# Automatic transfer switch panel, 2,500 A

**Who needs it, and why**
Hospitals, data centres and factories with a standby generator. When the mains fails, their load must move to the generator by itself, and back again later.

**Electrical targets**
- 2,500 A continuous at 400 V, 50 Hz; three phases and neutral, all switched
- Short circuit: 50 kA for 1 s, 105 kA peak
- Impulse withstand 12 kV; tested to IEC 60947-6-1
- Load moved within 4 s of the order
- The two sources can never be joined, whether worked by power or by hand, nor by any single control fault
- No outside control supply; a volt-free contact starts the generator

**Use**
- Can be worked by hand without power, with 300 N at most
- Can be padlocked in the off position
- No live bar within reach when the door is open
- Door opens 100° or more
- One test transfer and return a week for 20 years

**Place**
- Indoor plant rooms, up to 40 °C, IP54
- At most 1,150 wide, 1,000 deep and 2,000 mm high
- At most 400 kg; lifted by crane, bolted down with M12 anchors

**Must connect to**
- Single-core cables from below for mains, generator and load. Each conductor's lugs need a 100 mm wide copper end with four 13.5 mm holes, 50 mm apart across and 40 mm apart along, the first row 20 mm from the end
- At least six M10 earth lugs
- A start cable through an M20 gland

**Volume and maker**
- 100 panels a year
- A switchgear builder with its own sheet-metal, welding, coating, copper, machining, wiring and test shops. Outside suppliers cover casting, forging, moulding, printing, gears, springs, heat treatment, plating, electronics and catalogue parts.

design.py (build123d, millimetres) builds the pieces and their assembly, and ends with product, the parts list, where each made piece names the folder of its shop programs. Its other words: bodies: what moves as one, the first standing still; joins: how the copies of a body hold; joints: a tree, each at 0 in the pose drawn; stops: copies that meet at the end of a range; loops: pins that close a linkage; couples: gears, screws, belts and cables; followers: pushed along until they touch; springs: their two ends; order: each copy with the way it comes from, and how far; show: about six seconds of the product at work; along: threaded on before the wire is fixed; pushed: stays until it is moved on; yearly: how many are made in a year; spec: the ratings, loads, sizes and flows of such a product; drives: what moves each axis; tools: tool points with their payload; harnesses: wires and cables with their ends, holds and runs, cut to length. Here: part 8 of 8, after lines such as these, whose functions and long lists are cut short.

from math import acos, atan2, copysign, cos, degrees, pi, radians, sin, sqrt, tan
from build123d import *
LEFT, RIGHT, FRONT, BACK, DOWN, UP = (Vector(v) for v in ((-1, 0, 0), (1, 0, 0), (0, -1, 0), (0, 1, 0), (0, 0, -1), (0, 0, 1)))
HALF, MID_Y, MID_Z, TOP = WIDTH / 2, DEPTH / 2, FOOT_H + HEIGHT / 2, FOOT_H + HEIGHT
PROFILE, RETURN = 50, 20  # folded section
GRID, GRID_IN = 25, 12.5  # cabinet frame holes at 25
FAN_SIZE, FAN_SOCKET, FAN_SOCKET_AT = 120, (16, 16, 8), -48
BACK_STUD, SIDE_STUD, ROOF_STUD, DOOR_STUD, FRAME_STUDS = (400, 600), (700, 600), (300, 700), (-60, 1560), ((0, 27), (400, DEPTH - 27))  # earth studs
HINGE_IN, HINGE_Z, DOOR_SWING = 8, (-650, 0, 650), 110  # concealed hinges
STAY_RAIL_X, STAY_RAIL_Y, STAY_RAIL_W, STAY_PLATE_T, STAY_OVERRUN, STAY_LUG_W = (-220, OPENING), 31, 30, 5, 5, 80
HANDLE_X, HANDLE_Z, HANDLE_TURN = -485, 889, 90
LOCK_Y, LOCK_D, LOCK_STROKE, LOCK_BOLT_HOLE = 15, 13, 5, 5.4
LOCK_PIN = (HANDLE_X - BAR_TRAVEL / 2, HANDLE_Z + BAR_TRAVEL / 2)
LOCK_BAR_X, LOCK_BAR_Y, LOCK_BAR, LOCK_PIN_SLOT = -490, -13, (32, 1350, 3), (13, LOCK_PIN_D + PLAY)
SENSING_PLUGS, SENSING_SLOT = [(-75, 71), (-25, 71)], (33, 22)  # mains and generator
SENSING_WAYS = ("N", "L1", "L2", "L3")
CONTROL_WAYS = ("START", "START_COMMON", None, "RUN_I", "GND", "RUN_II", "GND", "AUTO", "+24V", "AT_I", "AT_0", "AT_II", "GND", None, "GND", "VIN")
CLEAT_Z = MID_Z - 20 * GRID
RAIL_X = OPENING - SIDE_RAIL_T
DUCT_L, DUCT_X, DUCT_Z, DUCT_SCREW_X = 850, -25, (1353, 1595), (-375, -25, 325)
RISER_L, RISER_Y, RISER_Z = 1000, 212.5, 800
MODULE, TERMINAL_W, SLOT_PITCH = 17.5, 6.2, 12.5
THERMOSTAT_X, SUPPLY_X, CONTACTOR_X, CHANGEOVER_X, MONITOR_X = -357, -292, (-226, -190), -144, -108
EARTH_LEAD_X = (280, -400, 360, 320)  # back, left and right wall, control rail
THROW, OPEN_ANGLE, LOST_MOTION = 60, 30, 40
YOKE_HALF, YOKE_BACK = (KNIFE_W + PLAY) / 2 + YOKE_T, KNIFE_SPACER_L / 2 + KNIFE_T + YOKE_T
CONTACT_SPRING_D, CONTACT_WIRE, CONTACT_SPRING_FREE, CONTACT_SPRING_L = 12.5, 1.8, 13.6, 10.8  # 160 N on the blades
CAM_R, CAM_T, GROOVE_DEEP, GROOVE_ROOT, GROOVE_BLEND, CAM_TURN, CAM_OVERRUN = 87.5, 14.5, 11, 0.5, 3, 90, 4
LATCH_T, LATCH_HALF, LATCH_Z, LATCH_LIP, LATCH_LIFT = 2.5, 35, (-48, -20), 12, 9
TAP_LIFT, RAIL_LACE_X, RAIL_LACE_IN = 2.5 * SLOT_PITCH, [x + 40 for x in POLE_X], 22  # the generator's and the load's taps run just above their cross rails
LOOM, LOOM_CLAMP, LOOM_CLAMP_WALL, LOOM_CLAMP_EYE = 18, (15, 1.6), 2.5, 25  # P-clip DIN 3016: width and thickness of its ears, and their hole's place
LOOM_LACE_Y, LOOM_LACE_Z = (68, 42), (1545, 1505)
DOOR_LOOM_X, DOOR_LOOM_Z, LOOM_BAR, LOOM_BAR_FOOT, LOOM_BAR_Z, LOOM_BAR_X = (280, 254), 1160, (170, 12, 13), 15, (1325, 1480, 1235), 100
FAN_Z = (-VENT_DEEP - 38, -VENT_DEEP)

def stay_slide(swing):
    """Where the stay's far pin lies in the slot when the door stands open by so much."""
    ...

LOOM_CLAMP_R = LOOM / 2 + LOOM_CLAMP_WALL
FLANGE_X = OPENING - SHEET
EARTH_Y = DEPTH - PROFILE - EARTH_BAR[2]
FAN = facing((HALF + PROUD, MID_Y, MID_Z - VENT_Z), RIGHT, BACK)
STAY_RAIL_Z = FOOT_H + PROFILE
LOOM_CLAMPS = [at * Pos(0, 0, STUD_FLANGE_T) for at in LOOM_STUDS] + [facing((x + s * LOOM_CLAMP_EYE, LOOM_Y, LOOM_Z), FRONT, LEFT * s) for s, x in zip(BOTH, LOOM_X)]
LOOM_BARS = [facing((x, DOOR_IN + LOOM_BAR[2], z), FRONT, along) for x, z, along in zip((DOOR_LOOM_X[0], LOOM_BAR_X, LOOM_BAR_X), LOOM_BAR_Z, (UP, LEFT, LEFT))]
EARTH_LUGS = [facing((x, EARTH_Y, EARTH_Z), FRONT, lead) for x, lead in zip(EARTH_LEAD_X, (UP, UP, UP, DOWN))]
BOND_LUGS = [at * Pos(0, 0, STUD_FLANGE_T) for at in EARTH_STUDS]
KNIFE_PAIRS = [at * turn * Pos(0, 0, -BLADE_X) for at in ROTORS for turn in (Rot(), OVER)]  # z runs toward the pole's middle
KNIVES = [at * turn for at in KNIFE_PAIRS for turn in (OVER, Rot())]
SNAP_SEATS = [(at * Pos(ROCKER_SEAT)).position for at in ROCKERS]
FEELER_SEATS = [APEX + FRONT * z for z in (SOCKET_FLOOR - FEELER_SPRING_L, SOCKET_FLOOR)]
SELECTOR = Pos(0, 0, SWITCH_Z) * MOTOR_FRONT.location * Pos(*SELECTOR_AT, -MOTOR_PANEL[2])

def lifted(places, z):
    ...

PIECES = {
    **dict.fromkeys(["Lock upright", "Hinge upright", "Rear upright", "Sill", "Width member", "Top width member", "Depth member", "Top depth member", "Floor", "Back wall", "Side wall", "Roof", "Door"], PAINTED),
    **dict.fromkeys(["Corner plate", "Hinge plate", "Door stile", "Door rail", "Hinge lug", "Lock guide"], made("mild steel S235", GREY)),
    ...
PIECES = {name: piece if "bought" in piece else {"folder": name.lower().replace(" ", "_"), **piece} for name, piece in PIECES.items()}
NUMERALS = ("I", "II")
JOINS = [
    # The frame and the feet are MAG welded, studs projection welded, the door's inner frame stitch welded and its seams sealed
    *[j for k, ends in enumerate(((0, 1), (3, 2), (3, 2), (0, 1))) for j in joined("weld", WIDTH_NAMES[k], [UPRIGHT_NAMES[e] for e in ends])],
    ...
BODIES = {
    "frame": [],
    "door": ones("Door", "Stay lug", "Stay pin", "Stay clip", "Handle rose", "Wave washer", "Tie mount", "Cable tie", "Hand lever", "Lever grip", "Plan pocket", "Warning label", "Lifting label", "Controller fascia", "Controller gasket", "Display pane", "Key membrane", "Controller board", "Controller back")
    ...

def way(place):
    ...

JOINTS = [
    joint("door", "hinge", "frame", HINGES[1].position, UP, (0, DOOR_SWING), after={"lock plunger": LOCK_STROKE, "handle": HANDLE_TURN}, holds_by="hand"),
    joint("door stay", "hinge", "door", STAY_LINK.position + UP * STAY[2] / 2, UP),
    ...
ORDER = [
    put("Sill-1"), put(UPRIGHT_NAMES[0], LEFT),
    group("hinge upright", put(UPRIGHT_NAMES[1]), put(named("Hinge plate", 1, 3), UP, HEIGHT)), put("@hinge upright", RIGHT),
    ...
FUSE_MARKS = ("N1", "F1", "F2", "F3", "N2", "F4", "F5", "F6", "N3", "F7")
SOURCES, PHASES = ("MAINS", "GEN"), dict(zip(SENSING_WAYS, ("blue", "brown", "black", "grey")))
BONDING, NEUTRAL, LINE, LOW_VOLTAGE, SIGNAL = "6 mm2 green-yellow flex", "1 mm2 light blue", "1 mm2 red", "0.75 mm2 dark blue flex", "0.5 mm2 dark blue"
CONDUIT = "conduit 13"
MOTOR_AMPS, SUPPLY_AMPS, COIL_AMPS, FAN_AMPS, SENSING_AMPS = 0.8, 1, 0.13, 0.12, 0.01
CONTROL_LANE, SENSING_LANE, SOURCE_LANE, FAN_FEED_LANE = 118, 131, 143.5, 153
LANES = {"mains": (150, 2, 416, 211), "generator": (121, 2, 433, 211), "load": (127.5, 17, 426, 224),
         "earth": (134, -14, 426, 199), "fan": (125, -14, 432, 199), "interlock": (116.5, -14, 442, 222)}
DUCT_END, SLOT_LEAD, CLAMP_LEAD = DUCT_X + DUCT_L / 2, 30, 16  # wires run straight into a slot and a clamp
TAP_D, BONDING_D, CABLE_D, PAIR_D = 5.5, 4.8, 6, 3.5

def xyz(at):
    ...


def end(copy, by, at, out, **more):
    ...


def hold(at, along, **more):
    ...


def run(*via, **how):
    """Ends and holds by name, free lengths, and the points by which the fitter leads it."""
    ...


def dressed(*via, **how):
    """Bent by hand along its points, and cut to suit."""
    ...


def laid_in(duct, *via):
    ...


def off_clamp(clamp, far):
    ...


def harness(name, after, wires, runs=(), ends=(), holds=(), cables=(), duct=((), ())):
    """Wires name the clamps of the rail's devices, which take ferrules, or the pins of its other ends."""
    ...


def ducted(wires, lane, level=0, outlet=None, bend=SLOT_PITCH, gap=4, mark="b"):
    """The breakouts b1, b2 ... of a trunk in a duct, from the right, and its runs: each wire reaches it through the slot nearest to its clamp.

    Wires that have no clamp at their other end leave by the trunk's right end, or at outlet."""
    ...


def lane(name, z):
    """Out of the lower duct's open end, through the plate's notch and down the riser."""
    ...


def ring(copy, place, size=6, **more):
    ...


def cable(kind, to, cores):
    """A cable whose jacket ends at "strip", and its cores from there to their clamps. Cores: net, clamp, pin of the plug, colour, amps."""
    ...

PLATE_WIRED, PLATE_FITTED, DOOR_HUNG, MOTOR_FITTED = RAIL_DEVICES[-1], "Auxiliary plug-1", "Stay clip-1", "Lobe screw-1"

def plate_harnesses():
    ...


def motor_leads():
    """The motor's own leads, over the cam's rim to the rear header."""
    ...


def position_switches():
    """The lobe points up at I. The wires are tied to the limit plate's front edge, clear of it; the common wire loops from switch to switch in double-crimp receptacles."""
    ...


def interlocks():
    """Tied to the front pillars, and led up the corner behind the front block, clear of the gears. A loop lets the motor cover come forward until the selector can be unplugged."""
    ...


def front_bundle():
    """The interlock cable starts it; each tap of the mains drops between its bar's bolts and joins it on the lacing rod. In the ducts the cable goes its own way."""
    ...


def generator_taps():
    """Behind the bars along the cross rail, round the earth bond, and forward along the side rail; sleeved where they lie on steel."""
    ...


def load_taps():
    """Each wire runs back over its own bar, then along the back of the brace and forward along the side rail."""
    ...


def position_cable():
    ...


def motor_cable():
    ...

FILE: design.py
def fan_cable():
    """Out of the riser's foot, and in a loop that lets the wall stand off until the plug is pulled."""
    jacket, wires = cable("3x0.75 cable", "plug", [("FAN_RUN", "B1:2", 1, "brown", FAN_AMPS), ("FAN_N", "B1:N2", 2, "blue", FAN_AMPS), ("PE", "E1:1b", 3, "green-yellow", 0)])
    (y, level, x, _), z, socket = LANES["fan"], RISER_Z - 37 * SLOT_PITCH, (FAN * Pos(-FAN_SIZE / 2, FAN_SOCKET_AT, sum(FAN_Z) / 2)).position
    tie = Vector(RAIL_X - CABLE_D / 2, MID_Y - 3 * GRID, z + 5)
    return harness("Fan cable", PLATE_FITTED, wires, [laid_in("Wiring duct-1", "b1", "strip"), laid_in("Riser duct-1", "strip", *lane("fan", z), (x, RISER_Y + 40, z), tie + FRONT * 30, "t1"),
                                                      run("t1", 380, tie + (5, 35, -30), tie + (15, -70, -75), socket + (0, -90, 30), "plug")],
                   {"strip": hold((THERMOSTAT_X + 40, y, DUCT_Z[0] + level), RIGHT, by="strip"), "plug": end("Fan housing-1", "pluggable 5.08 3", socket, FRONT, row=xyz(UP), after="@Side wall-2")},
                   {"t1": hold(tie, BACK, tie="Side rail-8")}, [jacket], ducted(wires, y, level))


def earth_lead(name, after, a, b, *runs, holds=()):
    ends = dict(at for at in (a, b) if not isinstance(at, str))
    return harness(name, after, [("PE", *[at if isinstance(at, str) else f"{at[0]}.1" for at in (a, b)], BONDING)], runs, ends, holds)


def earth_leads():
    """A wall's lead has 250 to spare, so that the wall can be set down beside the frame."""
    bar = [("bar", ring("Earth bar-1", at)) for at in EARTH_LUGS]
    stud = [(name, ring(f"Earth stud-{k}", at)) for k, (name, at) in enumerate(zip(("wall", "wall", "wall", "roof", "door", "frame", "frame"), BOND_LUGS), 1)]
    (y, level, x, _), z, slot = LANES["earth"], RISER_Z - 31 * SLOT_PITCH, 5 * SLOT_PITCH
    wall, low, over = RAIL_X - BONDING_D / 2, CLEAT_Z + TAP_LIFT, TOP - PROFILE + 12
    return [
        earth_lead("Back wall earth", "Earth bar screw-4", bar[0], stud[0], run("bar", 440, (230, 750, 540), (160, 785, 570), (250, 810, 520), (380, 820, 520), "wall")),
        *[earth_lead(f"{name} wall earth", "Earth bar screw-4", bar[k], stud[k], run("bar", 450, (s * 400, 720, 530), (s * 430, 600, 520), (s * 495, 620, 500), (s * 505, 690, 530), "wall"))
          for k, (name, s) in enumerate((("Left", -1), ("Right", 1)), 1)],
        earth_lead("Roof earth", "Roof screw-1", stud[6], stud[3], run("frame", 185, (355, 795, TOP - 32), (355, 770, TOP - 48), (365, 725, TOP - 40), (350, 702, TOP - 8), "roof")),
        earth_lead("Rail earth", PLATE_FITTED, "E4:1b", bar[3],
                   laid_in("Riser duct-1", "E4:1b", off_clamp("E4:1b", CLAMP_LEAD), (slot, y, DUCT_Z[0] + SLOT_LEAD), (slot, y, DUCT_Z[0] + level), *lane("earth", z), (x, RISER_Y + 45, z), (wall, MID_Y - 100, low), "t1"),
                   dressed("t1", "t2", "t3", (wall, EARTH_Y - 40, low), (EARTH_LEAD_X[3], EARTH_Y - 3, low), "bar"),
                   holds={f"t{k}": hold((wall, MID_Y + n * GRID, low), BACK, tie="Side rail-8") for k, n in enumerate((-2, 4, 11), 1)}),
        earth_lead("Arrester earth", PLATE_FITTED, "E4:2b", stud[5],
                   dressed("E4:2b", off_clamp("E4:2b", CLAMP_LEAD), (slot, SENSING_LANE, DUCT_Z[1] - SLOT_LEAD), (slot, SENSING_LANE, over), (slot, FRAME_STUDS[0][1], over), (slot, FRAME_STUDS[0][1], TOP - 7), "frame")),
    ]


# To the door
def door_loom(k, name, wires, lane_y, lengths, ends, runs, ties):
    """Out of the upper duct into a corrugated conduit on the plate's flange. That hangs in a loop between a clamp on the frame and one on the door, the control loom's round the sensing loom's.

    Each tie on the door has its bar and its place along that."""
    x, y, (fixed, swung) = FLANGE_X - LOOM / 2, LOOM_LACE_Y[k], [(LOOM_CLAMPS[n] * Pos(LOOM_CLAMP_EYE, 0, LOOM_CLAMP_R)).position for n in (k + 2, k)]
    to_clamp, loop = lengths
    across = Vector(fixed.X - swung.X, fixed.Y - swung.Y) / 2
    middle = (fixed + swung) / 2 + DOWN * (loop - pi * across.length) / 2
    holds = {**{f"t{n}": hold((x, y, z), DOWN, tie="Control plate-1") for n, z in enumerate(LOOM_LACE_Z, 1)},
             "frame": hold(fixed, DOWN, by=f"Loom clamp-{k + 3}", after="Loom clamp screw-1"), "door": hold(swung, UP, by=f"Loom clamp-{k + 1}", after=DOOR_HUNG),
             **{f"d{n}": hold((LOOM_BARS[bar] * Pos(at, 0, -LOOM / 2)).position, LOOM_BARS[bar].x_axis.direction, tie=f"Loom bar-{bar + 1}", after=DOOR_HUNG) for n, (bar, at) in enumerate(ties, 1)}}
    out_of_duct = dressed("b1", (x - 25 * k, lane_y, DUCT_Z[1]), (x, y, DUCT_Z[1] - 18 + 22 * k), "t1", **{"in": "Wiring duct-2"} if k else {})
    trunk = run("t1", LOOM_LACE_Z[0] - LOOM_LACE_Z[1], "t2", to_clamp, "frame",
                loop, *[middle + across * cos(n * pi / 4) + DOWN * across.length * sin(n * pi / 4) for n in range(5)], "door", cover=CONDUIT)
    return harness(name, PLATE_FITTED, wires, [out_of_duct, trunk, *runs], ends, holds, duct=ducted(wires, lane_y))


def board_plug(ref, **more):
    return {"board": "Controller board-1", "ref": ref, "after": DOOR_HUNG, **more}


def sensing_loom():
    wires = [(f"{source}_{line}", f"{FUSE_MARKS[4 * k + n]}:2b", f"J{k + 1}.{n + 1}", f"1 mm2 {PHASES[line]} flex", SENSING_AMPS) for k, source in enumerate(SOURCES) for n, line in enumerate(SENSING_WAYS)]
    ends = {**{f"J{k}": board_plug(f"J{k}", keyed=f"coding key at way {k}") for k in (1, 2)}, "stud": ring("Earth stud-5", BOND_LUGS[4], after=DOOR_HUNG)}
    runs = [run("door", 101, "d1", 135, "d2", 150, "d3", 78, "d4", 78, "d5", cover=CONDUIT), run("d5", 135, "stud"),
            *[run("d5", length, (x + 5, 32, LOOM_BAR_Z[1] - 20), f"J{k}", cover="sleeve") for k, ((x, _), length) in enumerate(zip(SENSING_PLUGS, (150, 130)), 1)]]
    return door_loom(0, "Sensing loom", [*wires, ("PE", "E5:2b", "stud.1", BONDING)], SENSING_LANE, (190, 560), ends, runs, [(0, -65), (0, 70), (1, -78), (1, 0), (1, 78)])


def control_loom():
    ways = {1: ("X7:2", 2), 2: ("X8:2", 2), 4: ("K1:A1b", COIL_AMPS), 5: ("K1:A2b", COIL_AMPS), 6: ("K2:A1b", COIL_AMPS), 7: ("K2:A2b", COIL_AMPS), 8: ("X6:2", COIL_AMPS), 9: ("X5:2", COIL_AMPS),
            10: ("X2:2", SENSING_AMPS), 11: ("X3:2", SENSING_AMPS), 12: ("X4:2", SENSING_AMPS), 13: ("X1:2", SENSING_AMPS), 15: ("G1:0V", 0.5), 16: ("G1:24V", 0.5)}
    wires = [(CONTROL_WAYS[pin - 1], clamp, f"J3.{pin}", LOW_VOLTAGE, amps) for pin, (clamp, amps) in ways.items()]
    runs = [run("door", 124, "d1", 120, "d2", cover=CONDUIT), run("d2", 145, (10, 45, LOOM_BAR_Z[2] + 10), "J3")]
    return door_loom(1, "Control loom", wires, CONTROL_LANE, (170, 660), {"J3": board_plug("J3")}, runs, [(2, -75), (2, 45)])


HARNESSES = [*plate_harnesses(), motor_leads(), position_switches(), interlocks(), front_bundle(), generator_taps(), load_taps(),
             position_cable(), motor_cable(), fan_cable(), *earth_leads(), sensing_loom(), control_loom()]

product = {
    "name": "automatic transfer switch panel 2500 A",
    "yearly": 100,
    "pieces": PIECES,
    "bodies": BODIES,
    "joins": JOINS,
    "joints": JOINTS,
    "stops": [{"joint": "door", "at": DOOR_SWING, "between": ["Stay pin-2", "Stay rail-1"]},
              *[{"joint": "padlock latch", "at": at, "between": ["Padlock latch-1", "Latch pin-1"]} for at in (0, LATCH_LIFT)]],
    "loops": [{"between": ["lock bar", "handle"], "type": "slot", "at": [LOCK_PIN[0], LOCK_BAR_Y, LOCK_PIN[1]], "axis": list(BACK), "along": list(RIGHT)},
              {"between": ["frame", "door stay"], "type": "slot", "at": list(stay_slide(0) + UP * (STAY_RAIL_Z + STAY_PLATE_T / 2)), "axis": list(UP), "along": list(RIGHT)}],
    "couples": [{"follows": "idler", "drive": "cam", "ratio": -1, "between": ["Idler gear-1", "Cam gear-1"]},
                {"follows": "hand socket", "drive": "idler", "ratio": -1, "between": ["Hand mitre gear-1", "Idler mitre gear-1"]}],
    "followers": [*[{"joint": f"shaft {n}", "between": [f"Crank roller-{b + 1}", "Cam-1"], "pushed": True} for b, n in enumerate(NUMERALS)],
                  *[{"joint": f"rotor {n}", "between": [f"Rotor-{4 * b + 1}", f"Drive dog-{b + 1}"], "pushed": True} for b, n in enumerate(NUMERALS)],
                  *[{"joint": f"rocker {n}", "between": [f"Snap roller-{b + 1}", f"Snap cam-{b + 1}"], "toward": -1} for b, n in enumerate(NUMERALS)],
                  *[{"joint": f"knife {k + 1}", "between": [f"Knife-{k + 1}", f"Terminal-{k // 4 * 2 + 1}"], "toward": -1} for k in range(len(KNIVES))],
                  *[{"joint": f"limit plunger {k}", "between": [f"Limit switch plunger-{k}", "Switch lobe-1"], "toward": -1} for k in (1, 2, 3)],
                  {"joint": "socket switch", "between": ["Socket switch lever-1", "Feeler pin-1"], "toward": -1},
                  {"joint": "latch plunger", "between": ["Latch switch plunger-1", "Padlock latch-1"], "toward": -1}],
    "springs": [{"copy": "Snap spring-1", "from": ["rocker I", list(SNAP_SEATS[0])], "to": ["rocker II", list(SNAP_SEATS[1])]},
                {"copy": "Feeler spring-1", "from": ["hand socket", list(FEELER_SEATS[0])], "to": ["feeler", list(FEELER_SEATS[1])]},
                *[{"copy": f"Contact spring-{k + 1}", "from": [f"knife {2 * k + 2}", list(at.position)], "to": [f"knife {2 * k + 1}", list(at.position + way(at) * CONTACT_SPRING_L)]}
                  for k, at in enumerate(lifted(KNIFE_PAIRS, YOKE_BACK))]],
    "drives": [{"joint": "cam", "by": ["Gear motor case-1", "Gear motor output-1"], "rated": 75, "peak": 150, "speed": 60, "brake": False},
               {"joint": "fan", "by": ["Fan housing-1", "Fan rotor-1"], "rated": 0.02, "peak": 0.03, "speed": 15900, "brake": False}],
    "harnesses": HARNESSES,
    "order": ORDER,
    "show": [{"move": {"lock plunger": LOCK_STROKE}, "seconds": 0.3}, {"move": {"handle": HANDLE_TURN}, "seconds": 0.6}, {"move": {"door": DOOR_SWING}, "seconds": 1.5},
             {"move": {"cam": -CAM_TURN, "fan": 720}, "seconds": 1.2}, {"move": {"cam": CAM_TURN, "fan": 2160}, "seconds": 2.4}],
    "spec": {
        "size": [1040, 900, 1741], "grams": 311000,
        "volts": 400, "amps": 2500, "hz": 50, "ka": 50, "bil_kv": 12, "watts": 170, "watts_lost": 550, "cooling": "AF", "ip": "IP54",
        "mates": [["Mains bar-1", "bar end 100"], ["Generator bar-1", "bar end 100"], ["Outer load bar-1", "bar end 100"], ["DIN rail-1", "DIN rail"], ["Fuse holder-1", "DIN foot"],
                  ["Gland plate-1", "gland hole M20"], ["Cable gland-1", "gland M20"],
                  *[[copy, mate, list(SELECTOR.position), list(way(SELECTOR))] for copy, mate in (("Motor cover-1", "22 mm hole"), ("Selector body-1", "22 mm device"))]],
        "swap": {"pull": list(FRONT), "grip": "Motor plate-1", "live": False, "tools": True},
        "work": [{"drive": "cam", "by": "motor", "out": "rotor II", "travel": THROW, "newtons": 39000, "rated": 75000}],
        "loads": [{"joint": "cam", "newton_metres": 75}, {"joint": "handle", "newtons": 100}],
    },
}
